**Product**
A driverless stacker for very narrow aisles. It has telescopic forks that serve the racks on both sides, and a cab that rises with the forks.

**Who needs it, and why**
- High-rack warehouses that want pallets moved without drivers.
- Staff must still be able to ride up for manual work and recovery.

**Volume**
- 20 trucks a year.

**Load and racks**
- Payload 1,500 kg, at any level, fully out to either side.
- Euro pallets of 1,200 x 800 mm, entered from the 800 mm face. The two openings are 227 mm wide and 100 mm high, either side of a 145 mm block.
- Pallet supports from 550 to 9,000 mm above the floor.

**Site**
- Dry indoor hall with a level concrete floor. Magnets and transponders in the floor mark the routes.
- Aisles are 1,650 mm wide between stored pallets. Keep at least 75 mm clear on each side of the truck.
- Cross aisles are 5.2 m wide. The truck must turn there into the next aisle.
- Hall doors are 6.5 m high.
- Truck and load together weigh no more than 11 t.

**Performance**
- Travel 2.7 m/s, lift 0.32 m/s, forks 0.5 m/s.
- One 8-hour shift per charge. The site's chargers are for 80 V.

**Safety**
- To ISO 3691-4.
- With full load and at full speed, stops within 4.5 m of detecting a person.
- Nothing moves while the cab is open.
- If power fails aloft, someone on the floor can bring the cab down within 5 minutes.

## Design

**What the aisle leaves for the truck**

A 1,650 mm aisle less 75 mm a side allows 1,500 mm of width. I take 1,460 mm over the wheel skirts. A stored pallet's middle lies 825 + 600 = 1,425 mm from the aisle's centre, so the forks reach 1,450 mm.

Three wheels carry the truck: two load wheels in front and one driven, steered wheel 2,100 mm behind. With that wheel at 90° the truck turns about the middle of its load axle. Four wheels would need linked steering to do this. The rear scanner sweeps 2.65 m and the front rail 1.97 m, 4.62 m together.

**A load outside the wheels**

The load hangs 1,115 mm ahead of the load axle and up to 1,450 mm to the side. That is 0.47 m outside the line from load wheel to drive wheel, which gives 1,500 × 9.81 × 0.47 = 7 kN m of tipping moment. I estimate the truck's 8.1 t to act about 0.37 m inside that line, giving 29 kN m against it. The battery therefore sits well back, between the mast and the drive. Lean at height eats into the margin, so a screw foot at each rear corner stands 12 mm off the floor and touches at about 1°.

The loaded-side wheel carries half the axle's 7.3 t plus 1,500 × 1,450 / 1,248 kg and a little for the forks themselves, about 5.5 t. It is 380 x 180 mm, polyurethane on iron.

**Getting 9.5 m of lift under a door**

A single column for this lift could not pass a 6.5 m door. Three stages would be shorter, but would add another set of rollers and play. Two stages stand 5.9 m high when lowered. The inner one rises 4,750 mm, and chains over its head lift the cab twice as far.

The side rails take the forward moment. The sideways load adds 1,500 × 9.81 × 1.45 = 21 kN m of roll, which would push the side rails' rollers endways. I add a centre rail with rollers turned a quarter turn. The cab's two centre rollers are 760 mm apart and carry about 28 kN each, or 30 kN with the weight of the extended forks.

The centre rail fills the middle, so two rams stand in front of the fixed side rails. Payload, platform and cab count twice and the inner stage once: 2 × 2,860 + 1,330 kg, or 69 kN. The rams give 76 kN at 86 bar. Each 75 mm rod stands 4,863 mm free at full stroke and buckles at 136 kN (π²EI/L², pinned ends), 3.9 times its load. A 70 mm rod would have a factor of 3.0; I want 3.5.

Two stays hold the mast head back. Load, platform and cab turn the mast forward about its foot with about 39 kN m, and braking with the cab fully up adds about 50 kN m. I allow 100 kN m; at a lever of 1.59 m that is at most 32 kN in each stay. That braking exceeds the 2.3 × 9.81 × 2.1 = 47 kN m that the drive wheel's 2.3 t holds, but this wheel's brake loses its grip before it can lift the wheel. The load wheels' brakes alone give 50 × 5.3 / 11.9 = 22 kN m. The mast's swing can about double that for a moment, to 44 kN m, and the chassis' own braking comes on top. That is too close to 47, so it must be worked out in full before braking with the cab up is tested. If the drive wheel can lift, the load wheels' brakes need a softer onset.

**Reaching a pallet through a 100 mm opening**

One moving slide of 1,300 mm would leave its base entirely at 1,450 mm. Each tine therefore has a middle slide that moves 725 mm by rack and a top slide that two opposed chains move twice as far. The tine is 190 mm wide and 70 mm deep, 76 mm at its stop screws. At 380 mm between centres it has at least 14 mm a side in the pallet's opening.

With the load out, the middle slide hangs on rollers 480 mm apart, and the outer ones carry about 10 kN each. That calls for 42CrMo4, milled, with hardened and ground tracks. The base plates are of the same steel, because the overhung roller pins press on their seats with an estimated 360 MPa, just above the yield of S355. A single pinion would lose the rack as the slide passes, so it drives two idlers and one of them always meshes.

**What each drive must give**

- **Travel:** the 8.5 kW motor and 22:1 gearbox give 590 N m at the wheel, a pull of 590 / 0.2 = 2.95 kN. Rolling takes about 1.9 kN, at 2 % of the weight.
- **Steering:** turning on the spot takes about 0.5 × 30 kN × 40 mm = 600 N m. The gearmotor gives 800 N m through 60 × 84/22 = 229:1. A crossed roller bearing carries the gearbox.
- **Lift:** two rods at 160 mm/s take 85 l/min, 12 kW of oil power at 86 bar. The pump motor has 21 kW.
- **Forks:** accelerating the load at 0.5 m/s² takes 1.5 kN at the racks, as the top slides move at double speed. The drive gives 3.8 kN, and a torque limiter slips at 4.4 kN.

**Built twenty at a time**

Twenty a year pays for no casting patterns or press tools. The frame is S355 plate, laser, plasma or flame cut and welded. Rails are sawn channel, and covers are 2 and 3 mm sheet, flat or bent. Seats that must line up are machined after welding, as in the fork base plates. The console alone has a mould, a cheap rotational one.

Motors, gearboxes, wheels, bearings, chains, valves and sensors are bought.

**Carrying a person without a driver**

The cab has a roof, a handrail and two side gates with switches. Its stop button, pedal and gate switches report over two channels. Safety scanners look ahead and behind, a magnet bar follows the route, and transponder readers find the place in the aisle. A laser encoder reads the inner stage's height and a draw-wire encoder reads the cab's height on that stage, so chain stretch doesn't count.

Two mast cables, for power and control, run over a pulley at the right mast head. A sprung bar with 60 mm of travel keeps them tight as the chains wear. Hoses stay in the chassis, since the forks are electric.

Tines in a rack hold the cab up when power fails, and the hand valve alone can't bring it down. A reserve battery therefore stands beside that valve, joined behind the main fuse. Someone on the floor pulls the main battery's plug, turns the reserve's switch on and holds it in its last, sprung step. The controller then draws the tines in at 0.25 m/s and keeps all other drives still. It must refuse while a chain switch reports slack, as the cab would drop when the tines leave the rack. At 3.8 kN the racks take 3.8 × 0.725 = 2.8 kJ, less than 1 Wh. The 24 V supply takes up to 480 W, about 45 Wh in five minutes with the converter's losses. The reserve holds 77 V × 1.1 Ah = 85 Wh.

**Assembly and service**

The chassis is welded first, then gets wheels, tank, pump and drive unit. The inner stage slides into the mast from below, and the mast is bolted on. The rams go in, then the cab from above, before the mast heads close the rails. The tines are built on the bench, joined on the platform and bolted to the cab.

The battery rolls out sideways behind a lift-off door. With hood, rear cover and rear shelf off, the motors come out backward.

**Check against the brief**

- **1,500 kg at full reach and height:** to be tested, with tine droop and mast lean. The tyre maker must confirm 6,000 kg a wheel; I derived that from tread squeeze.
- **Pallet openings:** the tine fits with 24 mm spare in height; what droop leaves of that is to be tested.
- **Supports from 550 to 9,000 mm:** met. The tine tops travel from 575 to 10,075 mm.
- **Aisle:** 95 mm clear a side when the truck is on its line. Whether guidance error and sway stay within the 20 mm to spare is to be tested.
- **Cross aisle:** met, 4.62 m of 5.2 m.
- **Door:** met, 5.9 m.
- **11 t:** 9.6 t by estimate, to be weighed.
- **Travel 2.7 m/s:** met only with the cab below 3 m, at 2,900 / 60 / 22 × π × 0.4 = 2.76 m/s. Above that I hold it to 0.7 m/s for stability, so high moves are slow. Is that fast enough for the warehouse?
- **Lift 0.32 and forks 0.5 m/s:** met by calculation. Lift takes 12 of 21 kW, and the forks 3.8 kN × 0.25 m/s = 0.95 of 1.1 kW.
- **8-hour shift:** 80 V × 775 Ah × 0.8 = 50 kWh, against 40 kWh at an estimated mean of 5 kW. To be tested.
- **Stopping:** the brakes give 6.6 kN at the drive wheel and 5.3 kN at the load wheels, so 9.6 t stops in 2.95 m. With 0.4 s of reaction that is 4.0 m. Braking takes weight off the drive wheel, so its grip with the cab at 3 m must be worked out. To be tested.
- **Cab open:** the gate switches are wired to stop all driven motion; to be tested.
- **Lowering without power:** a hand valve lets 42 l out through a 2 mm hole at about 0.2 l/s, 3.5 minutes. To be tested. With the tines in a rack, the reserve battery first draws them in: 1.45 / 0.25 = 6 s, and I estimate 60 s to pull the plug and start the controllers. That makes 210 + 66 = 276 s, or 4.6 minutes, with the load. With empty tines it is 5.7 minutes, which is too long, so the valve needs a larger hole, as worked out at the end. To be tested.
- **ISO 3691-4:** to be assessed.

Two weak spots remain. On a 5 % ramp the laden truck would need 4.7 kN for the slope and 1.9 kN for rolling, nearly all of its 7 kN peak pull. That is too little to start reliably, so it is for level floors only. The cab passes the mast heads with 9 mm of side clearance, and its chain seats pass the rams' collars with 6 mm, so the cab's sideways shift, from roller play and a load at full reach, must be worked out before release.

**Before anyone rides aloft**

The way down must be timed on the truck from the highest level, with a full pallet on the tines and also with empty ones. Empty, the cab sinks more slowly: 2 × 1,360 + 1,330 kg press the oil to 45 bar, against 78 bar with the load. With the tines in a rack that makes 210 × √(78 / 45) + 66 = 342 s, or 5.7 minutes. A pallet caught half set down would drag on its supports, so the hand valve must first lower it until the tines are free, but no further. Tines that rest on the rack let the chains go slack, and the reserve battery can't lift the cab again. A hand pump must be added for that; the model has none yet. The hand valve also needs a 2.5 mm orifice; the model still has 2 mm. With 1.56 times the area, the empty way down takes 276 / 1.56 + 66 = 243 s, about 4 minutes. Until all this stays within 5 minutes, the truck can't be released.

design.py (build123d, millimetres) builds the pieces and their assembly, and ends with product, the parts list, where each made piece names the folder of its shop programs. Its other words: bodies: what moves as one, the first standing still; joins: how the copies of a body hold; joints: a tree, each at 0 in the pose drawn; stops: copies that meet at the end of a range; loops: pins that close a linkage; couples: gears, screws, belts and cables; rolls: how it runs on the floor; springs: their two ends; cables: drawn only; order: each copy with the way it comes from, and how far; show: about six seconds of the product at work; along: threaded on before the wire is fixed; carries: the load of its use; yearly: how many are made in a year; spec: the ratings, loads, sizes and flows of such a product; drives: what moves each axis; tools: tool points with their payload. Part 1 of 9:

FILE: design.py
"""Driverless very-narrow-aisle stacker with a rising cab and telescopic forks.

The origin lies on the floor under the load axle. The truck faces -y, the tines run along x.
A pair of numbers is a span (from, to); x spans are those of the right side.
"""

import functools
import math

from build123d import *


SIDES = (-1, 1)
LEFT, RIGHT, FRONT, BACK, DOWN, UP = (-1, 0, 0), (1, 0, 0), (0, -1, 0), (0, 1, 0), (0, 0, -1), (0, 0, 1)
STANDING = (Align.CENTER, Align.CENTER, Align.MIN)
HANGING = (Align.CENTER, Align.CENTER, Align.MAX)

# Metric threads: coarse pitch, clearance hole (ISO 273), heads of ISO 4762, 4017, 7380 and 10642, nuts of ISO 4032
PITCH = {3: 0.5, 4: 0.7, 5: 0.8, 6: 1, 8: 1.25, 10: 1.5, 12: 1.75, 16: 2, 20: 2.5, 24: 3}
CLEAR = {3: 3.4, 4: 4.5, 5: 5.5, 6: 6.6, 8: 9, 10: 11, 12: 13.5, 16: 17.5, 20: 22}
CAP_HEAD = {3: (5.5, 2.5), 4: (7, 3), 5: (8.5, 4), 6: (10, 5), 8: (13, 6), 10: (16, 8), 12: (18, 10), 16: (24, 14), 20: (30, 17)}
HEX_HEAD = {6: (10, 4, 5.2), 8: (13, 5.3, 6.8), 10: (16, 6.4, 8.4), 12: (18, 7.5, 10.8), 16: (24, 10, 14.8), 20: (30, 12.5, 18), 24: (36, 15, 21.5)}
BUTTON_HEAD = {6: (10.5, 3.3, 4), 8: (14, 4.4, 5)}
SUNK_HEAD = {5: (11.2, 3), 6: (13.44, 4), 16: (33.6, 10)}
DRILL_POINT = 118
TOOLING_D = 6.6  # holes for the screws that hold a plate on the mill
PORT_PITCH = 1.5  # oil ports, ISO 9974
SWITCH_D, SWITCH_PITCH, SWITCH_THREAD, SWITCH_L, SWITCH_GAP = 18, 1, 55, 65, 2  # inductive switches, IEC 60947-5-2
TAB_SIZE, TAB_HOLE = (32, 41, 6), 24.5  # the tab that holds a switch, and its hole from the welded edge
PRESS = 0.02  # interference of a bearing seat
KEY_W, KEY_H, KEY_SEAT, KEYWAY_TO = 8, 7, 4, 15.8  # DIN 6885 on a shaft of 25
SHAFT_D, MOTOR_KEY_L = 25, 50
MODULE, BACKLASH = 4, 0.25

# Travel
LIFT_STROKE, LIFT_NOW = 4750, 1250  # of the rams; the cab goes twice as far
REACH = 725  # of the middle slides to each side; the top slides go twice as far
STEER = 90
GATE_SWING = 75

# Chassis
WHEELBASE = 2100
FLOOR_Z = 105  # top of foot plate and floor
PLATE_T = 20
FOOT_T, FOOT_FRONT = 60, -250
FOOT_NOTCH_X, FOOT_NOTCH_Y = 200, -170
LOAD_WHEEL_D, LOAD_WHEEL_W, LOAD_WHEEL_X, WHEEL_WEB_T = 380, 180, 624, 50  # a wheel carries 3700 kg rolling, and 5500 standing with the load out on its side
AXLE_D, AXLE_Z, AXLE_X = 50, LOAD_WHEEL_D / 2, (506, 730)
AXLE_PLAY = 0.2
AXLE_HOLE = AXLE_D + AXLE_PLAY
TAPER_OD, TAPER_T, TAPER_SEAT = 90, 24.75, 45  # bearing 32210, and its shoulder from the wheel's middle
CONE_BACK, WHEEL_SPACER_D, WHEEL_SEAL_AT = 1.9, 65, 77.5
WHEEL_SHIM = (50.2, 62, 1)  # picked at assembly, to set the play of the bearings
AXLE_CAP_D, AXLE_CAP_T, AXLE_SCREWS = 80, 10, (15, 3, 30)  # screws: radius, count, first angle
WHEEL_BRAKE_D, ROTOR_SCREWS = (146, 250), (86, 4, 45)
BRAKE_BOLTS, BRAKE_WAY = [(-100, -45), (100, -45)], (70, -70)  # y and z from the axle
ARM_X, ARM_HUMP_R = (505, 530), 172
WHEEL_BRAKE_L = LOAD_WHEEL_X - WHEEL_WEB_T / 2 - ARM_X[1]
ARM_TOOLING_HOLES = [(-190, -55), (160, -55), (460, -55), (460, 70)]
SKIRT_X, SKIRT_Z, SKIRT_END, SKIRT_HUMP_R = (718, 730), (120, 290), 2230, 152
GUARD_Y, GUARD_Z = (-226, -206), (80, 178)
GUARD_RIB = (25, 20)  # behind the guard's lower edge
ARM_WEB_KNEE = (560, 50)  # guard and web carry the axle's outer end, before and behind the wheel
LEDGE_T, LEDGE_FRONT = 10, 215
BODY_X, BODY_Y, BODY_TOP, BODY_R = 630, (510, 2310), 1232, 190
INSIDE_X = BODY_X - PLATE_T
BAY_Y, BAY_Z = (820, 1785), (325, 1175)  # opening for the battery
FRONT_BULKHEAD_Y, REAR_BULKHEAD_Y = (785, 805), (1800, 1820)
CHEEK_X = (486, INSIDE_X)
STOP_BUTTON_AT, KEY_SWITCH_AT = (2074, 1084), (1984, 1007)  # y, z in the side walls
WALL_HOLES, WALL_SLOT = [(2180, 746, 26), (2126, 829, 18)], (2216, 651, 36, 78)
WHEEL_WELL_X, WHEEL_WELL_Y = 265, (1840, 2375)
BUMPER_T, BUMPER_Y, BUMPER_KNEES = 200, 2470, [(650, 2350, 60), (340, 2470, 200)]
TILT_BLOCK_Y, TILT_BLOCK_Z = (2110, 2210), (60, 140)
TILT_FOOT, TILT_GAP = 24, 12  # thread, and the gap to the floor that is set as the tyres wear
AISLE_SENSOR_AT, AISLE_WAY = (1960, 95), (1930, 150)  # y, z
PEDESTAL_SIZE, RAM_FOOT_Z = (40, 90), 310
INNER_BUFFER_AT, CAB_BUFFER_AT = (390, 575), (328, 545)
SCANNER_POST_Y, SCANNER_Z, SCANNER_SIZE = (45, 65), 215, (155, 160, 100)
SCANNER_BRACKET_T, SCANNER_GAP, SCANNER_SCREW_X, SCANNER_SCREW_Y = 4, 12, 40, (-45, -80)
MAGNET_BAR_Z, MAGNET_BAR_SCREW_X = 62, 150
FLOOR_SENSOR_AT, FLOOR_SENSOR_SCREW_X = (380, -90), 60
FLOOR_WINDOW_D = 90  # the sensor hangs through the foot plate

# Battery bay
BATTERY_SIZE, BATTERY_Y, BATTERY_Z = (1028, 855, 784), 1302.5, 335  # tray DIN 43536 A, for 5 PzS cells
BEARER_Y, BEARER_SECTION, BEARER_L = (1000, 1605), (80, 180, 12), 1130
BEARER_TOP = FLOOR_Z + BEARER_SECTION[1]
TRACK_L, TRACK_SCREW_X = 1010, 485
LOCK_X, LOCK_SIZE = 544, (40, 60, 88)
BATTERY_BAR, BATTERY_BAR_SLOT = (820, 100, 8), (520, 30)
GUIDE_SECTION, GUIDE_Z = (65, 40, 4), 520

# Ways for hoses and cables through the bulkheads: x, z, diameter
HOSE_X, HOSE_Z, RAM_PORT_Z, RAM_HOSE_X = 578, 160, 335, 575
SIGNAL_Z, HIGH_Z, SUCTION_Z = 215, 1165, 215
SUCTION_PORT_Z = 160  # well under the oil at full lift; the hose rises from it to the pump
MAST_CABLE_AT, HEIGHT_WAY_X = (470, 730), 205
FRONT_WAYS = [(-HOSE_X, HOSE_Z, 28), (HOSE_X, HOSE_Z, 28), (-HOSE_X, SIGNAL_Z, 28), (MAST_CABLE_AT[0], HIGH_Z, 40), (HEIGHT_WAY_X, HIGH_Z, 24)]
REAR_WAYS = [(HOSE_X, HOSE_Z, 28), (520, HOSE_Z, 28), (-HOSE_X, SIGNAL_Z, 28), (-455, SUCTION_PORT_Z, 50), (455, SUCTION_Z, 50), (MAST_CABLE_AT[0], HIGH_Z, 40), (HEIGHT_WAY_X, HIGH_Z, 24), (-25, HIGH_Z, 26), (25, HIGH_Z, 26)]

# Covers
COVER_T = 3
DOOR_Y, DOOR_Z, DOOR_LIP, DOOR_T = (735, 1860), (318, 1195), 24, 2
DOOR_HOOKS = [(y, z) for y in (DOOR_Y[0] + 25, DOOR_Y[1] - 25) for z in (420, 1100)]  # the foot of each slot
HOOK_SLOT, HOOK_T, HOOK_H, HOOK_DROP = (20, 45), 8, 22, 18
COVER_SCREW_X = BODY_X - PLATE_T / 2
CORNER_SCREW_Y, LID_SCREW_Y, HOOD_SCREW_Y = (560, 740), (850, 1300, 1760), (1870, 2072, 2104)
DECK_END, DECK_TONGUE, STAY_NOTCH = 2054, 2100, (56, 1946)  # the deck stays under stays and cabinet when the hood comes off
PLUG_HATCH = ((-570, -390), (1650, 1799))  # x, y
CORNER_COVER_X, COVER_GAP = 492, 2
LID_TONGUE = (385, 1940)  # x, y: it uncovers the power panel
LID_VENT_X, LID_VENT_Y = range(-450, 451, 100), (1200, 1400)  # for the battery's gas
SHELF_Z, REAR_COVER_Y, REAR_COVER_KNEE = (1012, 1032), 2440, 330
REAR_COVER_SCREW_X, COVER_BLOCK, SHELF_SCREW = 200, 30, (595, 2295)
VENT_X, VENT_Z = range(-210, 211, 35), (700, 900)
STAY_SEAT_X, STAY_SEAT_Y = (370, INSIDE_X), (REAR_BULKHEAD_Y[1], 2100)
HORN_AT = (505, 1900)

# Cabinet
CABINET_X, CABINET_Y, CABINET_H, CABINET_T = 440, (1980, 2180), 472, 2
CABINET_Z = BODY_TOP + COVER_T
CABINET_SCREWS = [(s * 412, y) for s in SIDES for y in (2020, 2075)]
CABINET_WAYS, CABINET_WAY_D = [(-250, 2060), (250, 2060)], 60
STRIP_X, STRIP_SECTION, STRIP_SCREW_Z = (385, 345), (25, 6), (65, 425)
STRIP_Y = (CABINET_Y[0] + CABINET_T + 3, CABINET_Y[1] - CABINET_T - 17)
MOUNTING_T, MOUNTING_X, MOUNTING_Z = 6, 362, (40, 440)
MOUNTING_Y = STRIP_Y[1] - 3 - MOUNTING_T
COMPUTER_AT, COMPUTER_SIZE = (-220, 260), (240, 180, 80)  # x, z on the mounting plate
SAFETY_AT, SAFETY_SIZE = (40, 260), (160, 120, 100)
BOARD_AT = (250, 260)
BOARD_SIZE, BOARD_T, STANDOFF_H = (110, 80), 1.6, 10
SUPPLY_PLUG, INPUT_PLUGS, HORN_PLUG, LAMP_PLUG = (-47, 0), ((36, 33), (15, 33)), (-30, -34), (-7.5, -34)  # on the board
BOARD_HOLES = [(x, y) for x in (-50, 50) for y in (-35, 35)]
ANTENNA_AT, SIGNAL_LAMP_Z = (-290, 2060), 440

# Drive unit, about the steering axis
DRIVE_WHEEL_D, DRIVE_WHEEL_W, WHEEL_BOLT_R, WHEEL_PILOT_D, WHEEL_DISC_T = 400, 160, 75, 100, 20
DRIVE_Z = DRIVE_WHEEL_D / 2
DRIVE_BEARER_X, DRIVE_BEARER_END = (270, 300), 2290
DRIVE_PLATE_Z, DRIVE_PLATE_Y, DRIVE_PLATE_BORE = (540, 570), (-210, 205), 245
DRIVE_PLATE_SCREW_Y = (-175, -100, 100, 165)
TOOLING_HOLES = [(x, y) for x in (-235, -120, 120, 235) for y in (-180, 180)]
SLEW_D, SLEW_H, SLEW_Z, SLEW_INNER_R, SLEW_OUTER_R = (160, 295), 35, 509, 92, 135
RING_TEETH, STEER_TEETH, RING_W, NECK_Z, NECK_D, NECK_BOLT_R = 84, 22, 32, 472, 100, 65
RING_TOOLING_HOLES, RING_COUNTERBORE = (NECK_BOLT_R, 3, 45), 18  # radius, count, first angle
STEER_X = MODULE * (RING_TEETH + STEER_TEETH) / 2
STEER_PINION_Z, STEER_PINION_W, STEER_HUB_D, STEER_PILOT_D, STEER_SCREW = (470, 526), 36, 50, 70, 49
STEER_STOP_R, STEER_STOP_D, STEER_STOP_Z, STEER_STOP_ANGLE, STEER_LUG_W = 192, 30, 478, 80, 30
LAY_X, SPUR_RATIO, BEVEL_RATIO = -140, 3, 22 / 3
MOTOR_D, MOTOR_H, MOTOR_FLANGE, MOTOR_SCREW = 240, 380, 250, 108
BRAKE_H, BRAKE_SCREW_R, ENCODER_SCREW_R = 66, 72, 38

# Hydraulics
TANK_X, TANK_Y, TANK_H, TANK_T, TANK_PLATE_T, TANK_EAR = -455, 2102, 770, 3, 8, 30
SUCTION_PORT, DRAIN_PORT, SOCKET_L = (42, 2), (24, PORT_PITCH), 16  # thread, pitch
TANK_SIZE = (260, 304)
TANK_SCREWS = [(x, s * (TANK_SIZE[1] + TANK_EAR) / 2) for x in (-90, 90) for s in SIDES]
FILTER_SCREW_X, FILTER_PORT_H, FILTER_BOWL_L = 55, 50, 180
RETURN_OUTLET, RETURN_KNEE_Z = (100, 70), 320  # y and z from the tank's floor: under the oil at full lift, and away from the suction port
PUMP_X, PUMP_SHELF_Z, PUMP_SHELF_Y, PUMP_WAY_D, PUMP_SCREW_X = 455, 500, (1950, 2250), 170, 62
VALVE_X, VALVE_Z, VALVE_SIZE, VALVE_PORT_Y = 490, 750, (230, 140, 90), 1880
VALVE_PORT_X = (400, 455, 520, HOSE_X)  # return, pump, left ram, right ram
VALVE_SCREWS = [(x, z) for x in (-95, 95) for z in (-50, 50)]
BYPASS_PORTS = [(420, 1842), (490, 1842)]  # to the tank, and from the rams' side of the seat valve
HAND_VALVE_AT, HAND_VALVE_SIZE, HAND_VALVE_SCREWS = (120, 2410), (60, 40, 70), [(-20, 10), (20, 10)]
HAND_VALVE_PORTS, KNOB_Z, KNOB_Y, KNOB_D, KNOB_TURNS = [(-7, 50), (-7, 20)], 45, (34, 54), 40, 3  # ports: y, z
RESERVE_AT, RESERVE_SIZE, RESERVE_SWITCH_Z = (-20, 2407), (200, 55, 200), 110  # the reserve battery, beside the hand valve

# Power panel: places are x, z; sizes are width, height, depth
PANEL_X, PANEL_Z, PANEL_T = 355, (620, 1130), 10
PANEL_Y = REAR_BULKHEAD_Y[1] + PANEL_T
PANEL_SCREWS = [(s * 338, z) for s in SIDES for z in (640, 1110)]
BIG_INVERTERS, BIG_INVERTER_SIZE = [(-200, 990), (200, 990)], (230, 220, 85)
SMALL_INVERTERS, SMALL_INVERTER_SIZE = [(-230, 770), (230, 770)], (160, 130, 60)
CONVERTER_AT, CONVERTER_SIZE = (0, 670), (200, 80, 60)
SOCKET_AT, SOCKET_SIZE, BATTERY_PLUG_H = (-480, 1000), (150, 120, 58), 100  # on the battery's side of the bulkhead, under the hatch
PLUG_SIZE = (130, 120, 60)
TERMINAL_AT = (0, 1040)
FUSE_AT, FUSE_SIZE = (25, 915), (70, 80, 40)
SERVO_FUSES, SERVO_FUSE_SIZE = [(-108, 760), (108, 760)], (70, 60, 45)
CONTACTOR_AT, CONTACTOR_SIZE = (0, 790), (130, 90, 70)
EAR = 10  # from the edge of a bought housing to its screws

# The side rails take the load's pitching moment, the centre rails its rolling moment when the tines are out
RAIL, CENTRE_RAIL = (140, 45, 16), (140, 65, 16)
FIXED_RAIL_X, FIXED_RAIL_Y, FIXED_TOP = 483, 580, 5830  # back of the web, middle of the depth
INNER_RAIL_X, INNER_RAIL_Y, INNER_L = 390, 575, 5700
FIXED_FRONT, INNER_BACK = FIXED_RAIL_Y - RAIL[0] / 2, INNER_RAIL_Y + RAIL[0] / 2
INNER_Z = 150 + LIFT_NOW
TIE_Z, TIE_X, TIE_Y, TIE_KNEE = (2100, 2780, 3460, 4140, 4710, 4890, 5620, 5800), 520, 860, 300
TIE_BOX_Z, TIE_BOX_H = (TIE_Z[4] + PLATE_T, TIE_Z[6] + PLATE_T), TIE_Z[7] - TIE_Z[6] - PLATE_T  # the two upper pairs are closed to boxes
TIE_WEB_T, TIE_CHEEK_Y = 10, (520, 830)
CENTRE_SCREW_Z = (340, 440, 540)
CENTRE_BOLT_Z = (1020, 1080, 1140, 1200)  # from behind
MAST_BOLT_X, MAST_BOLT_Z, MAST_LUG_Z = 565, (395, 470, 545), 1170
FLANGE_X, FLANGE_Z = (445, 600), (360, 585)
MAST_ROLLER_D, MAST_ROLLER_W, STUB_D, STUB_COLLAR_D, STUB_COLLAR_L = 107.7, 28, 50, 70, 32
SIDE_ROLLER_W, SIDE_COLLAR_L = 46, 13
PAD_Z, PAD_D, PAD_L, PAD_BOSS_L, PAD_GAP, PAD_SCREW = 5560, 50, 40, 47, 0.5, (16, 50)  # thrust pads on the webs of the inner rails
END_SWITCH_Z = 4990  # it sees the foot roller 30 before the rams' end
TOP_ROLLER_Z, FOOT_ROLLER_Z, SIDE_ROLLER_Z = 5760, 70, (70, 860)
STUB_WAY_D = 90  # in the wall, to weld a stub to the centre rail
WALL_Y, WALL_KNEE, WALL_FOOT, WALL_T, WALL_R = 708, 225, (355, 425), 6, 10  # folded back wall of the inner stage
WALL_SLOPE = math.atan2(WALL_Y - INNER_BACK, WALL_FOOT[0] - WALL_KNEE)
LOWER_WALL_Z, UPPER_WALL_Z = (0, 1130), (3150, 5530)
HEIGHT_SENSOR_SIZE, HEIGHT_SENSOR_Z = (100, 70, 55), 1075
BAND_Z, BAND_H, BAND_T, BAND_OFF, RIB_T, RIB_W, RIB_END = (4125, 4715, 5430), 176, 3, 16, 12, 25, 305
BRACE_X, BRACE_W, BRACE_TIP, BRACE_TAPER = (85, 415), 30, 8, 60  # behind the top ribs
REFLECTOR_AT, REFLECTOR_SIZE, REFLECTOR_SHELF_T = (274, 707), (130, 60, 200), 8
HEIGHT_STRIP_X, HEIGHT_STRIP_T, HEIGHT_STRIP_Z, HEIGHT_STRIP_SCREW_Z = 360, 8, (965, 1400), (1010, 1120)
HEIGHT_STRIP_TOP_SCREWS = [(-27, 1327), (27, 1327)]
BEAM_X, BEAM_Y = 270, FRONT_BULKHEAD_Y[0] - HEIGHT_STRIP_T - HEIGHT_SENSOR_SIZE[2] / 2  # the height encoder looks up between wall and ties
TARGET_W, TARGET_T, TARGET_Y = 50, 2, BEAM_Y - 4  # its reflector, over the lower wall, which rises only 200 out of the fixed stage at full lift
WIRE_X, WIRE_Y = (205, 240), 646  # the cab's encoder draws its two wires from the reflector's shelf

# Stays: the pins at foot and head
STAY_FOOT, STAY_HEAD = (580, 2000, 1285), (488, 790, 5567)
STAY_D, STAY_WALL, STAY_END, STAY_PLUG_L, STAY_PLUG_HEAD = 60, 5, 130, 70, 12
LUG_W, LUG_H, FORK_L = 72, 53, 80
STAY_L = math.dist(STAY_FOOT, STAY_HEAD)

# Rams
RAM_X, RAM_Y = 485, 430
RAM_D, RAM_WALL, ROD_D = 90, 5, 75  # stiff against buckling at full stroke
ROD_SPIGOT_D, ROD_SPIGOT_L, ROD_CHAMFER, ROD_LEAD_IN = 65, 45, 1, 15  # the rod's upper end, and the cone that the seals go on over
RAM_BORE = RAM_D - 2 * RAM_WALL
RAM_FOOT_H, RAM_SPIGOT_D, RAM_SPIGOT_L, RAM_PORT, RAM_PORT_L = 55, 25, 30, 20, 18
SPOT_FACE, PORT_SEAL = (34, 4.5), (20.7, 23.3, 28, 1.5)  # diameter, depth; lip, web, outside, thickness
PORT_FACE = RAM_D / 2 - SPOT_FACE[1]
PISTON_H, PISTON_HOLE_R, PISTON_NECK, PISTON_SEAT, OIL_HOLE_D = 50, 26, (42, 16), 28, 8
STOP_TUBE_D, STOP_TUBE_L, STOP_TUBE_PRESS = 79, 115, 0.09  # it keeps piston and guide tape 200 apart at full stroke
SPARE_STROKE = 12  # under the piston when the mast meets its buffers
RAM_TUBE_Z = (RAM_FOOT_Z + RAM_FOOT_H, 5200)
RAM_FLOOR_Z = RAM_TUBE_Z[0] + 10
COLLAR_D, COLLAR_H, GLAND_THREAD, GLAND_HEAD = 100, 176, (90, 2, 36), 36
GLAND_SEAT_D, SPANNER_Z = 85, 24
COLLAR_THREAD_L = GLAND_THREAD[2] + 2 * GLAND_THREAD[1]
GLAND_Z = RAM_FLOOR_Z + SPARE_STROKE + PISTON_H + STOP_TUBE_L + LIFT_STROKE  # underside of the gland
GLAND_L = RAM_TUBE_Z[1] + COLLAR_H - GLAND_Z
ROD_SEAL, WIPER, ROD_GUIDE, GLAND_RING = (85, 10, 8), (83, 31, 5), (80, -28, 25), (80.3, -66, 4)  # grooves: diameter, lower flank, width
BLEED_PLUG, BLEED_Z = (8, 1), COLLAR_H - GLAND_L - 8  # thread, pitch; just under the gland
CLAMP_Z, CLAMP_T = (FLANGE_Z[1] + 10, 2790), 6
ANCHOR_PLATE_Z, ANCHOR_PLATE_FRONT, ANCHOR_PLATE_X = (5120, 5170), 375, 612
ANCHOR_PLATE_MOUTH = 40  # the ram's eye is open toward the cab, whose chain anchor passes close by
CLAMP_X, CLAMP_HEEL = (435, 535), (8, 25)  # guides and anchor plates narrow toward the fixed rail, and clear the inner one by 6

# Mast heads, about the pulley's axis
PULLEY_Z = INNER_Z + 5520
PULLEY_D, PULLEY_TREAD_D, PULLEY_W, CHAIN_D = 160, 144, 60, 24
CHAIN_R = (PULLEY_TREAD_D + CHAIN_D) / 2
HEAD_W, HEAD_GAP, HEAD_Z, HEAD_BLOCK_H = 110, 70, (-145, 185), 60
ROD_SOCKET = (ROD_SPIGOT_D + 0.05, ROD_SPIGOT_L)  # it holds the rod's end square to the head
HEAD_BRIDGE_X, HEAD_BRIDGE_Z = -42, (125, 185)
HEAD_WING_X, HEAD_WING_Z, HEAD_WING_RIM, HEAD_TOP = (-137, -53), (60, 180), 8, 235
HEAD_WING_END = INNER_RAIL_X - RAIL[1] + 2 - RAM_X  # behind the rail's edge, as the cab's roof leans toward it with the load out
HEAD_SCREWS = [(INNER_RAIL_X + s * 25 - RAM_X, z) for s in SIDES for z in (90, 160)]
TOP_BAR_X, TOP_BAR_L, TOP_BAR_Z = -122, 130, (182, 230)  # over the track of the cab's rollers
HEAD_GUARD_Z, PULLEY_PIN_D, PIN_HEAD = 112, 40, (55, 6)
PULLEY_BEARING = (40, 80, 18)  # 6208
PISTON_Z = RAM_FLOOR_Z + SPARE_STROKE + LIFT_NOW
ROD_Z = (PISTON_Z + PISTON_H + PISTON_NECK[1], PULLEY_Z + HEAD_Z[0] + ROD_SOCKET[1])
MAST_CABLE_D, CABLE_PULLEY_W, CABLE_GROOVE = 11, 32, (1, 13)  # the groove from the pulley's middle
CABLE_SCREW_L, CABLE_HUB = 40, (40, 39.4)  # the hub's diameter, and its length with the pulley: 0.6 of end float
KEEPERS = [(-40, 93), (40, 93)]  # pins close over the pulley's rim
CABLE_PULLEY_Y = RAM_Y - HEAD_GAP / 2 - PLATE_T - PIN_HEAD[1] - 0.2 - CABLE_PULLEY_W / 2
ANCHOR_RISE, ANCHOR_STUD = 110, (-145, 65)  # from its plate to the chain's last pin, and its thread
# Springs: wire, outside, active coils, free and fitted length
SLACK_SPRING, TENSION_SPRING = (5, 42, 5, 92, 60), (1.6, 19, 14, 125, 95)
SLACK_DROP, SPRING_SEAT = 15, (56, 12)  # the spring pulls a slack chain's anchor down, and its seat off the switch
TENSIONER_X, TENSION_PIN_X, TENSION_GLAND_X, TENSION_TRAVEL = 558, 42, 15, 60
TENSION_BAR, TENSION_LUG = (110, 30, 25), (22, 34, 20)

# Cab; heights from the underside of its floor
CAB_Z = 465 + 2 * LIFT_NOW
CAB_X, CAB_Y, CAB_FLOOR_T, ROOF_Z = 640, (-400, 290), 10, 1928
CARRIAGE_X, CARRIAGE_BACK, NICHE_Y = (318, 338), 631, 540
CARRIAGE_BOTTOM, CARRIAGE_GUSSET = [(-400, -290), (420, -230, 20), (460, -275, 20), (CARRIAGE_BACK, -275, 10)], (170, 1780)
LASHING_AT, LASHING_D = (520, -245), 22  # y, z
CAB_ROLLER_Z, CAB_STUB_COLLAR_L, CARRIAGE_TIE_TOP = (-195, 565), 7, 85
CARRIAGE_TIE_BOTTOM = [(CARRIAGE_X[0], -35), (95, -35, 15), (75, -80, 15)]
ENCODER_WAY = (150, 150, 40)  # in the carriage's web, for the cab's encoder and its key: x, height, radius
UNDERBOX_Z = -170  # it closes the carriage against twisting, and clears the scanner
CAB_ANCHOR_Z, CAB_ANCHOR_X, CAB_ANCHOR_SECTION = -60, 427, (80, 30)
SPRING_SEAT_Z = CAB_ANCHOR_Z - CAB_ANCHOR_SECTION[1] - SLACK_SPRING[4]
CHAIN_SWITCH_Z, CARRIAGE_WAY = SPRING_SEAT_Z - SPRING_SEAT[1] / 2, (335, -120)
CAB_ENCODER_H, CAB_ENCODER_SCREW_X = 90, 42
BACK_WALL_X, BACK_WALL_T, LINING_T, BACKREST_H = 580, 3, 8, 1550
BACK_POST_SECTION, BACK_POST_Y = (10, 70), 270
NICHE_Z, WINDOW_X, WINDOW_Z, PANE_T, NICHE_SCREW_Z = 1400, 255, (1600, 1790), 4, (1440, 1880)
HEADER_Y, HEADER_Z, HEADER_FLANGE, HEADER_SCREW_X, HEADER_LAMP = 200, 1830, 45, (-280, 0, 280), (220, 1880)
ROOF_T, ROOF_FRONT, ROOF_BACK = 8, (555, -380), (590, 305)
ROOF_SLOTS = [(75, 100, -300, 0), (225, 100, -300, 0), (430, 90, -290, 90)]  # x, width, y from, y to
ROOF_BAR, FASCIA_T, FASCIA_SCREW_X, ROOF_LAMP_X = (10, 35), 3, 200, 403
ROOF_WAY, HEADER_WAY, CAMERA_WAY = (470, 299), (0, 260), (524, -348)
CAMERA_AT, CAMERA_D, CAMERA_SCREWS = (545, -370), 150, [(-49, 25), (-25, 49)]
FRONT_WALL_T, FRONT_WALL_H, CAP_Y, CAP_T = 6, 640, (-450, -390), 10
END_POST_Y, FRONT_RIB_X, FRONT_RIB_SECTION, FRONT_FIN_X, FRONT_FIN_SECTION, FRONT_RIB_Z = (-450, -320), 290, (45, 45, 3), 62, (8, 40), 45
SERVICE_SOCKET_AT, FRONT_WAY, GROMMET_D = (395, 335), (470, 540), 22  # x, z
OVERHANG_AT, OVERHANG_SIZE = (-612, 100), (130, 44, 32)  # x, z; it stands upright on the front wall
FRONT_STRAP_X, FRONT_STRAP_SECTION, FRONT_STRAP_Z = -328, (20, 15), (10, 440)
HANDRAIL_Y, HANDRAIL_Z, HANDRAIL_SECTION = -425, 990, (30, 30, 2)
GATE_POST_SECTION, GATE_POST_H = (50, 140, 10), 985
GATE_T, GATE_PIN_D, GATE_PIN_L, GATE_Y, GATE_LINK_R = 10, 12, 12, 215, 255
GATE_WASHER = (12.2, 24, 1.5)  # behind each bar; the pin's shoulder leaves 0.5 of end float, 0.3 over the paint
GATE_OFF = (GATE_PIN_L + GATE_WASHER[2] - GATE_T) / 2
GATE_Z = TOE_BOARD_Z, GATE_RAIL_Z, GATE_ARM_Z = 65, 580, 945
GATE_ARM_H, GATE_TAIL, GATE_ARM_L, GATE_RAIL_L, GATE_TIP_Y, GATE_TIP_H, GATE_TIP_SCREW_Y = 70, 72, 400, 455, (-660, -335), 40, (-380, -352)
GATE_RAIL_H, GATE_RAIL_TAIL, RAIL_CAP_L, RAIL_CAP_END, RAIL_CAP_WALL = 60, 40, 30, 5, 2
TOE_BOARD_L, TOE_BOARD_H, TOE_BOARD_TAIL, TOE_KEEPER_Y = 523, 70, 25, -290
GAS_STUD_AT, GAS_STUD_D, GAS_SLOT_W, GAS_PIN_AT = (-28, -21), 14, 24, (-31, -220)  # y and z from the arm's pivot
GAS_SPRING_X = 618  # inside the gate post
GAS_SCREW_L, GAS_WASHER = 12, (8.4, 16, 1.6)  # they leave the eye 0.4 of end float
GATE_SWITCH_Z = 940
CONSOLE_Y, CONSOLE_H, CONSOLE_WALL, CONSOLE_R, JOYSTICK_X = -280, 240, 5, 12, 105
CONSOLE_SCREWS, CONSOLE_WAY_D = [(x, y) for x in (-85, 85) for y in (-40, 40)], 40
CONSOLE_HATCH_X, CONSOLE_HATCH_D = -27, 89  # a socket on an extension goes straight up the selector's axis; the shelf closes it
CONSOLE_ROWS = [(0, 125, 124, 150), (70, 124, 124, 149), (130, 118, 127, 139), (185, 102, 134, 108), (230, 76, 140, 68), (262, 46, 144, 34), (280, 14, 146, 10)]  # x, half depth, middle, half height
SELECTOR_AT, SELECTOR_LEAN = (-213, 217), 37  # x, z on the console
CONSOLE_SHELF_X, CONSOLE_SHELF_Y, STEERING_DISC_AT = (-400, 380), -190, (-345, -290)
CAB_STOP_AT, PEDAL_Y, PEDAL_SIZE = (330, -240), -320, (240, 120, 28)
CAB_BOX_AT, CAB_BOX_SIZE = (440, 170), (160, 140, 70)
CAB_MODULE_AT, CAB_MODULE_SIZE = (390, -20), (160, 80, 50)  # it lies lengthwise under the floor
CAB_WAY, SAFETY_WAY = (540, -300), (590, -370)

# The gates' gas springs
GAS_SPRING_EYES_L = 245  # length extended, between the eyes' middles
GAS_SPRING_EYES_STROKE = 80  # stroke
GAS_SPRING_EYES_ROD = 8  # rod diameter
GAS_SPRING_EYES_TUBE = 18  # tube diameter
GAS_SPRING_EYES_BODY = 122  # tube length
GAS_SPRING_EYES_PIN = 8.1  # hole in the eye
GAS_SPRING_EYES_EYE = 16  # eye's outer diameter
GAS_SPRING_EYES_T = 10  # eye's thickness
GAS_SPRING_EYES_END = 20  # eye's middle to its shoulder

# Platform; heights from its underside
PLATFORM_Z = CAB_Z - 315
PLATFORM_X, PLATFORM_Y, PLATFORM_H = 545, (-1800, -440), 110
BACK_PLATE_H, SEAT_Z = 350, (25, 315)
PLATFORM_BOLTS = [(s * x, z) for s in SIDES for x, z in ((295, 285), (375, 285), (295, 230), (375, 230), (375, 150), (295, 70))]  # on both sides of the carriage plates
PLATFORM_WAY = (450, 225)  # x, z
SIDE_BEAM, FRONT_BEAM, CROSS_BEAM, BEAM_CAP_T = (200, 110, 8), (60, 110, 5), (100, 60, 6), 4
BEAM_INSIDE = PLATFORM_X - SIDE_BEAM[0]
BELLY_T, BELLY_Z = 6, 20
GUSSET_END, GUSSET_H, GUSSET_WAYS = -790, 320, [(-520, PLATFORM_WAY[1], 26), (-560, 132, 20)]  # ways: y, z, diameter
TINE_Y = (-925, -1305)  # 380 apart, for a Euro pallet
POST_X, POST_SECTION, POST_Z, CAP_SIZE = 490, (80, 130, 6), 270, 140
CAP_SCREWS = [(x, y) for x in (-56, 56) for y in (-52, 52)]
RAIL_POST_X, RAIL_POST_SECTION, GUARD_RAIL_X, GUARD_RAIL_Z = 505, (50, 40, 3), 677, (350, 495)
LOW_RAIL, HIGH_RAIL, RAIL_END_T = (40, 50, 3), (25, 25, 2), 6
POST_PLUG_HEAD, POST_PLUG_L = 5, 12
GUARD_RAIL_Y = PLATFORM_Y[0] - RAIL_POST_SECTION[1] / 2
LIGHT_BARRIER_X, END_BARRIER_Z, BARRIER_SIDE_HOLE, CORNER_UNIT_Z = (-620, -110, 75, 570, 620), 432, 18, 290
ACCESS_D = 11  # in the far wall of a tube, for the head of an M6
RACK_SCANNER_X, RACK_SCANNER_SCREW_Y = 485, 65
RACK_SCANNER_Y = (-1090, -730)  # left and right; the right one stands behind the tines
JUNCTION_AT, JUNCTION_SIZE, JUNCTION_WALL = (0, -680), (200, 150, 80), 3
JUNCTION_SCREW_X, JUNCTION_LID_SCREWS = 112, [(x, y) for x in (-90, 90) for y in (-65, 65)]
TERMINALS_X, TERMINALS_SIZE, TERMINALS_SCREW_Y = 76, (28, 84, 22), 48

# Telescopic tines; heights from the top of the tine, y from its middle
TINE_Z, TINE_L = PLATFORM_Z + 425, 1300
TOP_SECTION, TOP_BEVEL = (190, 60, 10), 25
MIDDLE_W, MIDDLE_Z, MIDDLE_GAP = 167, (-70, -12), 81
BASE_ROLLER, TOP_ROLLER = (35, 19, 15, 14.5), (32, 15, 12, 10)  # NATV 15 and NATV 12: diameter, width, bore, and the length of the pin's seat
BASE_CLIP, TOP_CLIP = (14.3, 3.6, 2.2), (11.5, 3.3, 1.8)  # DIN 471: groove, lugs, back
CLIP_T, CLIP_SLOT, CLIP_EDGE, CLIP_GAP, CLIP_LUG_W, CLIP_HOLE = 1, 1.1, 1.2, 3.3, 3.4, 1.7
PIN_ROOT_D, PIN_HEAD_D, PIN_SINK_D = 20, 22, 22.4
ROLLER_Z, BASE_ROLLER_X, TOP_ROLLER_X = -41, (-610, -130, 130, 610), (-610, -375, -130, 130, 375, 610)
INNER_TRACK, OUTER_TRACK = (BASE_ROLLER[0] + 0.2, 20), (TOP_ROLLER[0] + 0.2, 17)  # height, depth
LEAD_IN_L, LEAD_IN_ANGLE, LEAD_IN_SIDE = 30, 4, 1  # the mouths of the tracks
WEB_Z = ROLLER_Z + INNER_TRACK[0] / 2
CHAIN_Y, FORK_CHAIN_D, CHAIN_ROLLER_X, CHAIN_ROLLER_Z, CHAIN_ANCHOR_X = 18, 7, 622, -34.2, 300
LANE_W, LANE_Z, CHAIN_SLOT = 12, -19, (596, 8, 24)
STOP_LANE_Y, STOP_LANE_W, TOP_STOP_X, STOP_BLOCK = 31, 10, 110, (40, 30, 20)
MIDDLE_STOP, MIDDLE_STOP_THREAD, MIDDLE_STOP_CORE = (615, 63.5), 9.5, 11.2
TOP_ANCHOR_L, LINK_SLOT, CHAIN_PIN_D, CHAIN_PIN_HOLE, CHAIN_PIN_X = 54, (3, 11), 3.58, 3.53, 23  # for the inner links of a leaf chain AL322
FORK_CHAIN_R = (TOP_ROLLER[0] + FORK_CHAIN_D) / 2
BASE_T, BASE_Y, BASE_Z, GEAR_CASE = 15, 24, (-115, -25), [(400, -260), (150, -260), (90, -305)]
BASE_FACE_Y, BASE_FACE_Z = BASE_Y + BASE_ROLLER[3], -71  # the band that is faced after welding
SIDE_PAD_X, SIDE_PAD_D, SIDE_PAD_SPIGOT, SIDE_PAD_GAP = (-530, -210, 210, 530), 28, 9.5, 0.2
PAD_SHIM = (20.2, 28, 0.5)  # picked at assembly, to suit the channel's width
RACK_W, RACK_H, RACK_L, RACK_SCREW_X = 16, 35, 1296, range(-540, 541, 180)
RACK_PITCH_Z = WEB_Z - RACK_H + MODULE
IDLER_TEETH, FORK_TEETH, IDLER_X = 50, 40, 176.04  # both idlers mesh with rack and pinion at once
IDLER_Z = RACK_PITCH_Z - MODULE * IDLER_TEETH / 2
IDLER_SLOPE = math.acos(IDLER_X / (MODULE * (IDLER_TEETH + FORK_TEETH) / 2))
PINION_Z = IDLER_Z - IDLER_X * math.tan(IDLER_SLOPE)
GEAR_BEARING = (25, 52, 15)  # 6205
COVER_D, COVER_SPIGOT_D, COVER_FLANGE_T, COVER_SCREW_R = 210, 172, 8, 96
FORK_SHAFT_Y, FORK_KEYS, LIMITER_Y, CARDAN_Y = (-40, 124), ((0, 40), (87, 70)), 70, 92
TINE_BOX_AT, TINE_BOX_SIZE = (320, -86), (160, 28, 22)  # x, z
CENTRE_TAB_Z = -95
BASE_ANCHOR_Z, BASE_ANCHOR_SCREW_Z, ANCHOR_L, ANCHOR_SCREW_X = (-91, -46), -80, 44, 12
BASE_ANCHOR_X = (TINE_L - ANCHOR_L) / 2  # at the base's end, where a spanner reaches the draw nuts
DRAW_STUD_L, DRAW_HEAD, DRAW = 90, (12, 10, 14), 33  # the draw is more than three links
DRAW_X = TINE_L / 2 - ANCHOR_L - DRAW
SPROCKET_TEETH, SPROCKET_PITCH, DRIVE_CHAIN_LINKS = 23, 19.05, 48  # ISO 606 12B-1
SPROCKET_R = SPROCKET_PITCH / 2 / math.sin(math.pi / SPROCKET_TEETH)
MOTOR_HUB = (-20, 42)  # from the sprocket toward the motor
FORK_MOTOR_X = (DRIVE_CHAIN_LINKS - SPROCKET_TEETH) / 2 * SPROCKET_PITCH
FORK_MOTOR_Y, FORK_MOTOR_SCREWS = -1115, [(x, y) for x in (-50, 50) for y in (-88, 88)]
MOTOR_PLATE_X, MOTOR_PLATE_Z = 150, (70, 82)


# Sketch and feature helpers

def middle(span):
    return sum(span) / 2


def length(span):
    return span[1] - span[0]


def circle_of(radius, count, start=0):
    return [(radius * math.cos(a), radius * math.sin(a)) for a in (math.radians(start + 360 * k / count) for k in range(count))]


def symmetric(*half):
    """The corners of a whole outline from those of its right half."""
    return [*half, *[(-c[0], *c[1:]) for c in reversed(half)]]


def shape(*corners):
    """A polygon; a third number rounds that corner."""
    with BuildSketch(mode=Mode.PRIVATE) as sketch:
        Polygon(*[c[:2] for c in corners], align=None)
        for x, y, *radius in corners:
            if radius:
                fillet(sketch.vertices().sort_by_distance((x, y, 0))[0], radius[0])
    return sketch.sketch


def outline(*corners, mode=Mode.ADD):
    add(shape(*corners), mode=mode)


def span(xs, ys, radius=0, mode=Mode.ADD):
    with Locations((middle(xs), middle(ys))):
        if radius:
            RectangleRounded(abs(length(xs)), abs(length(ys)), radius, mode=mode)
        else:
            Rectangle(abs(length(xs)), abs(length(ys)), mode=mode)


def holes(points, diameter):
    with Locations(*points):
        Circle(diameter / 2, mode=Mode.SUBTRACT)


def folded(thickness, *path):
    """The edge of a bent sheet along its middle line; a third number is the inside radius of that bend."""
    points = [Vector(*p[:2]) for p in path]
    ways = [(b - a).normalized() for a, b in zip(points, points[1:])]
    sides = {-1: [], 1: []}
    for point, corner, before, after in zip(points, path, [ways[0], *ways], [*ways, ways[-1]]):
        mean = (before + after).normalized()
        mitre = Vector(-mean.Y, mean.X) * (thickness / 2 / mean.dot(after))
        for s in SIDES:
            radius = [r + thickness * (s * before.cross(after).Z < 0) for r in corner[2:]]
            sides[s].append(((point + mitre * s).X, (point + mitre * s).Y, *radius))
    outline(*sides[-1], *reversed(sides[1]))


def box_section(width, height, wall):
    RectangleRounded(width, height, 2 * wall)
    RectangleRounded(width - 2 * wall, height - 2 * wall, wall, mode=Mode.SUBTRACT)


def channel_section(width, flange, wall):
    span((-width / 2, width / 2), (0, flange))
    span((wall - width / 2, width / 2 - wall), (wall, flange), mode=Mode.SUBTRACT)


def gear_section(teeth):
    """Involute teeth of 20 degrees, with a tooth on +x."""
    pitch_r = MODULE * teeth / 2
    base_r, tip_r, root_r = pitch_r * math.cos(math.radians(20)), pitch_r + MODULE, pitch_r - 1.25 * MODULE

    def involute(r):
        angle = math.acos(min(base_r / r, 1))
        return math.tan(angle) - angle

    def point(r, side, k):
        angle = 2 * math.pi * k / teeth + side * ((math.pi * MODULE / 2 - BACKLASH) / 2 / pitch_r + involute(pitch_r) - involute(r))
        return Vector(r * math.cos(angle), r * math.sin(angle))

    low, edges = max(base_r, root_r), []
    for k in range(teeth):
        for side in SIDES:
            edges.append(Edge.make_three_point_arc(point(low, side, k), point((low + pitch_r) / 2, side, k), point(pitch_r, side, k)))
            edges.append(Edge.make_three_point_arc(point(pitch_r, side, k), point(pitch_r + MODULE / 2, side, k), point(tip_r, side, k)))
            if low > root_r:
                edges.append(Edge.make_line(point(root_r, side, k), point(low, side, k)))
        edges.append(Edge.make_three_point_arc(point(tip_r, -1, k), point(tip_r, 0, k), point(tip_r, 1, k)))
        edges.append(Edge.make_three_point_arc(point(root_r, 1, k), point(root_r, 0, k + 0.5), point(root_r, -1, k + 1)))
    add(Face(Wire(edges)))


def turned(*profile, mode=Mode.ADD):
    """A solid of revolution about z from (diameter, z) corners."""
    revolve(Plane.XZ * shape(*[(d / 2, *rest) for d, *rest in profile]), Axis.Z, mode=mode)


def block(xs, ys, zs, radius=0, mode=Mode.ADD):
    """A box by its spans, with its upright edges rounded."""
    extrude(Plane.XY.offset(min(zs)) * shape(*[(x, y, radius) if radius else (x, y) for x, y in ((xs[0], ys[0]), (xs[1], ys[0]), (xs[1], ys[1]), (xs[0], ys[1]))]), abs(length(zs)), dir=UP, mode=mode)


def about(size):
    return (-size / 2, size / 2)


def rods(points, way, diameter, reach, mode=Mode.ADD):
    with Locations(*[facing(way, *p) for p in points]):
        Cylinder(diameter / 2, reach, align=STANDING, mode=mode)


def bores(points, way, diameter, depth):
    rods(points, way, diameter, depth, Mode.SUBTRACT)


def drilled(points, way, diameter, depth):
    """Blind holes that end in the drill's point."""
    bores(points, way, diameter, depth)
    with Locations(*[facing(way, *p) * Pos(0, 0, depth) for p in points]):
        Cone(diameter / 2, 0, diameter / 2 / math.tan(math.radians(DRILL_POINT / 2)), align=STANDING, mode=Mode.SUBTRACT)


def core(size):
    return round(size - PITCH[size] + 0.001, 1)


def tapped(points, way, size, depth):
    """Blind threads, with the core hole three pitches deeper."""
    drilled(points, way, core(size), depth + 3 * PITCH[size])
    bores(points, way, size, depth)

def countersunk(points, way, size, depth):
    bores(points, way, CLEAR[size], depth)
    with Locations(*[facing(way, *p) for p in points]):
        Cone(SUNK_HEAD[size][0] / 2, 0, SUNK_HEAD[size][0] / 2, align=STANDING, mode=Mode.SUBTRACT)


def hexagon(flats, zs, mode=Mode.ADD):
    extrude(Plane.XY.offset(zs[0]) * shape(*circle_of(flats / math.sqrt(3), 6)), length(zs), dir=UP, mode=mode)


def keyway(zs):
    block((0, KEYWAY_TO), about(KEY_W), zs, mode=Mode.SUBTRACT)


def key_seat(z, size):
    """A seat for a parallel key on the +x side of a shaft along z."""
    with BuildSketch(Plane.YZ.offset(SHAFT_D / 2 - KEY_SEAT), mode=Mode.PRIVATE) as seat:
        with Locations((0, z)):
            SlotOverall(size, KEY_W, rotation=90)
    extrude(seat.sketch, KEY_H, mode=Mode.SUBTRACT)


def ears(size):
    """The screws of a bought housing: at its four corners, or two if it is small."""
    x, y = size[0] / 2 - EAR, size[1] / 2 - EAR
    return [(a * x, b * y) for a in SIDES for b in SIDES] if size[1] > 125 else [(-x, 0), (x, 0)]


def ears_at(place, size):
    return [(place[0] + x, place[1] + y) for x, y in ears(size)]


def facing(way, x, y, z):
    """A place whose own z points that way."""
    return Plane((x, y, z), x_dir=UP if way[0] else RIGHT, z_dir=way).location


def hand(side):
    """The left copy is the right one turned about z."""
    return Rot(0, 0, 90 - 90 * side)


def flip(side):
    """The left copy is the right one turned over about y."""
    return Rot(0, 90 - 90 * side, 0)


def stay_turn(side):
    """Turns y into the upright plane of a stay."""
    return Rot(0, 0, -side * math.degrees(math.atan2(STAY_FOOT[0] - STAY_HEAD[0], STAY_FOOT[1] - STAY_HEAD[1])))


def stay_place(side):
    """At the foot pin, z along the stay and x along the pin."""
    lean = math.degrees(math.acos((STAY_HEAD[2] - STAY_FOOT[2]) / STAY_L))
    return Pos(side * STAY_FOOT[0], *STAY_FOOT[1:]) * stay_turn(side) * Rot(lean, 0, 0)


# Standard parts

@functools.cache
def make_cap_screw(size, reach):
    with BuildPart() as screw:
        head, key = CAP_HEAD[size]
        turned((0, -reach), (size, -reach), (size, 0), (head, 0), (head, 0.9 * size), (head - 0.2 * size, size), (0, size))
        hexagon(key, (0.45 * size, size), Mode.SUBTRACT)
    return screw.part


@functools.cache
def make_hex_bolt(size, reach):
    with BuildPart() as bolt:
        Cylinder(size / 2, reach, align=HANGING)
        hexagon(HEX_HEAD[size][0], (0, HEX_HEAD[size][1]))
    return bolt.part


@functools.cache
def make_button_screw(size, reach):
    with BuildPart() as screw:
        head, high, key = BUTTON_HEAD[size]
        turned((0, -reach), (size, -reach), (size, 0), (head, 0), (head, 0.15 * high), (0.8 * head, 0.7 * high), (0.5 * head, high), (0, high))
        hexagon(key, (0.4 * high, high), Mode.SUBTRACT)
    return screw.part


@functools.cache
def make_sunk_screw(size, reach):
    with BuildPart() as screw:
        head, key = SUNK_HEAD[size]
        turned((0, -reach), (size, -reach), (size, (size - head) / 2), (head, 0), (0, 0))
        hexagon(key, (-0.4 * size, 0), Mode.SUBTRACT)
    return screw.part


@functools.cache
def make_set_screw(size, reach):
    with BuildPart() as screw:
        Cylinder(size / 2, reach, align=HANGING)
        hexagon(size / 2, (-size / 2, 0), Mode.SUBTRACT)
    return screw.part


@functools.cache
def make_tapping_screw(size=4.2, reach=19):
    with BuildPart() as screw:
        turned((0, -reach), (0.8, -reach), (size, 3.4 - reach), (size, 0), (8, 0), (8, 2), (5.2, 3.4), (0, 3.4))
    return screw.part


@functools.cache
def make_shoulder_screw(shoulder, grip, size, reach):
    with BuildPart() as screw:
        turned((0, -reach), (size, -reach), (size, 0), (shoulder, 0), (shoulder, grip), (1.5 * shoulder, grip), (1.5 * shoulder, grip + 0.7 * shoulder), (0, grip + 0.7 * shoulder))
        hexagon(shoulder / 2, (grip + 2, grip + shoulder), Mode.SUBTRACT)
    return screw.part


@functools.cache
def make_nut(size, thin=False):
    with BuildPart() as nut:
        hexagon(HEX_HEAD[size][0], (0, size / 2 if thin else HEX_HEAD[size][2]))
        bores([(0, 0, 0)], UP, size, size)
    return nut.part


def make_lock_nut(size):
    """With its nylon ring."""
    flats, _, high = HEX_HEAD[size]
    with BuildPart() as nut:
        hexagon(flats, (0, high))
        turned((0, high), (0.94 * flats, high), (0.8 * flats, high + 0.3 * size), (0, high + 0.3 * size))
        bores([(0, 0, 0)], UP, size, high + 0.3 * size)
    return nut.part


@functools.cache
def make_spacer(bore, outside, width):
    with BuildPart() as spacer:
        turned((bore, 0), (outside, 0), (outside, width), (bore, width))
        chamfer(spacer.edges().filter_by(GeomType.CIRCLE), 0.3)
    return spacer.part


@functools.cache
def make_grommet(bore, hole, wall):
    with BuildPart() as grommet:
        turned((bore, -2.5), (hole + 2, -2.5), (hole + 4, 0), (hole, 0), (hole, wall), (hole + 8, wall), (hole + 6, wall + 3), (bore, wall + 3))
    return grommet.part


@functools.cache
def make_ring(bore, outside, width):
    """A washer, seal or sleeve."""
    with BuildPart() as ring:
        turned((bore, 0), (outside, 0), (outside, width), (bore, width))
    return ring.part


@functools.cache
def make_key(size):
    with BuildPart() as key:
        with BuildSketch(Plane.YZ):
            SlotOverall(size - 0.2, KEY_W - 0.03, rotation=90)  # h9
        extrude(amount=KEY_H)
    return key.part


@functools.cache
def make_bearing_inner_ring(bore, outside, width):
    land = bore + 0.32 * (outside - bore)
    with BuildPart() as ring:
        turned((bore, 0), (land, 0), (land, 0.3 * width), (land + 4, 0.5 * width), (land, 0.7 * width), (land, width), (bore, width))
    return ring.part


@functools.cache
def make_bearing_outer_ring(bore, outside, width):
    """With its balls and seals."""
    land, rim = bore + 0.32 * (outside - bore) + 0.1, outside - 0.3 * (outside - bore)
    with BuildPart() as ring:
        turned((land, 0.4), (rim, 0.4), (rim, 0), (outside, 0), (outside, width), (rim, width), (rim, width - 0.4), (land, width - 0.4), (land, 0.7 * width), (land + 4, 0.5 * width), (land, 0.3 * width))
    return ring.part


def make_taper_outer_ring():
    with BuildPart() as ring:
        turned((71, 0), (TAPER_OD, 0), (TAPER_OD, 19), (82, 19))
    return ring.part


def make_taper_inner_ring():
    """With its rollers."""
    with BuildPart() as ring:
        turned((AXLE_D, CONE_BACK), (72, CONE_BACK), (81.9, 19), (68, 22), (68, TAPER_T), (AXLE_D, TAPER_T))
    return ring.part


def make_dowel(diameter, size):
    with BuildPart() as pin:
        Cylinder(diameter / 2, size, align=STANDING)
        chamfer(pin.edges().filter_by(GeomType.CIRCLE), diameter / 10)
    return pin.part


def make_spring(wire, outside, coils, free, fitted):
    return make_ring(outside - 2 * wire, outside, fitted)


@functools.cache
def make_inductive_switch():
    """It looks along z."""
    with BuildPart() as switch:
        turned((0, -SWITCH_L), (12, -SWITCH_L), (12, -SWITCH_THREAD), (SWITCH_D, -SWITCH_THREAD), (SWITCH_D, 0), (0, 0))
    return switch.part


def make_switch_nut():
    with BuildPart() as nut:
        hexagon(24, (0, 4))
        bores([(0, 0, 0)], UP, SWITCH_D, 4)
    return nut.part


def make_switch_tab():
    width, size, thick = TAB_SIZE
    with BuildPart() as tab:
        with BuildSketch():
            outline(*symmetric((width / 2, TAB_HOLE - size, 10), (width / 2, TAB_HOLE)))
            holes([(0, 0)], SWITCH_D)
        extrude(amount=thick / 2, both=True)
    return tab.part


def make_cable_gland():
    with BuildPart() as gland:
        turned((0, -9), (20, -9), (20, 0), (22, 0), (22, 18), (16, 24), (0, 24))
        for zs in ((0, 4), (10, 17)):
            hexagon(24, zs)
        bores([(0, 0, -9)], UP, MAST_CABLE_D, 33)
    return gland.part


def make_housing(size, ribs=0):
    """A bought electrical unit on a base plate, with z out of the wall that carries it; its plugs and terminals are left off."""
    width, height, depth = size
    with BuildPart() as unit:
        block(about(width), about(height), (0, 6), 4)
        block(about(width - 4 * EAR), about(height), (6, depth), 6)
        bores([(x, y, 0) for x, y in ears(size)], UP, CLEAR[6], 6)
        for k in range(ribs):
            y = (k - (ribs - 1) / 2) * height / (ribs + 2)
            block(about(width - 6 * EAR), (y - 3, y + 3), (depth - 3, depth), mode=Mode.SUBTRACT)
    return unit.part


# Chassis

def floor_sensor_screws():
    return [(s * FLOOR_SENSOR_AT[0] + a * FLOOR_SENSOR_SCREW_X, FLOOR_SENSOR_AT[1]) for s in SIDES for a in SIDES]
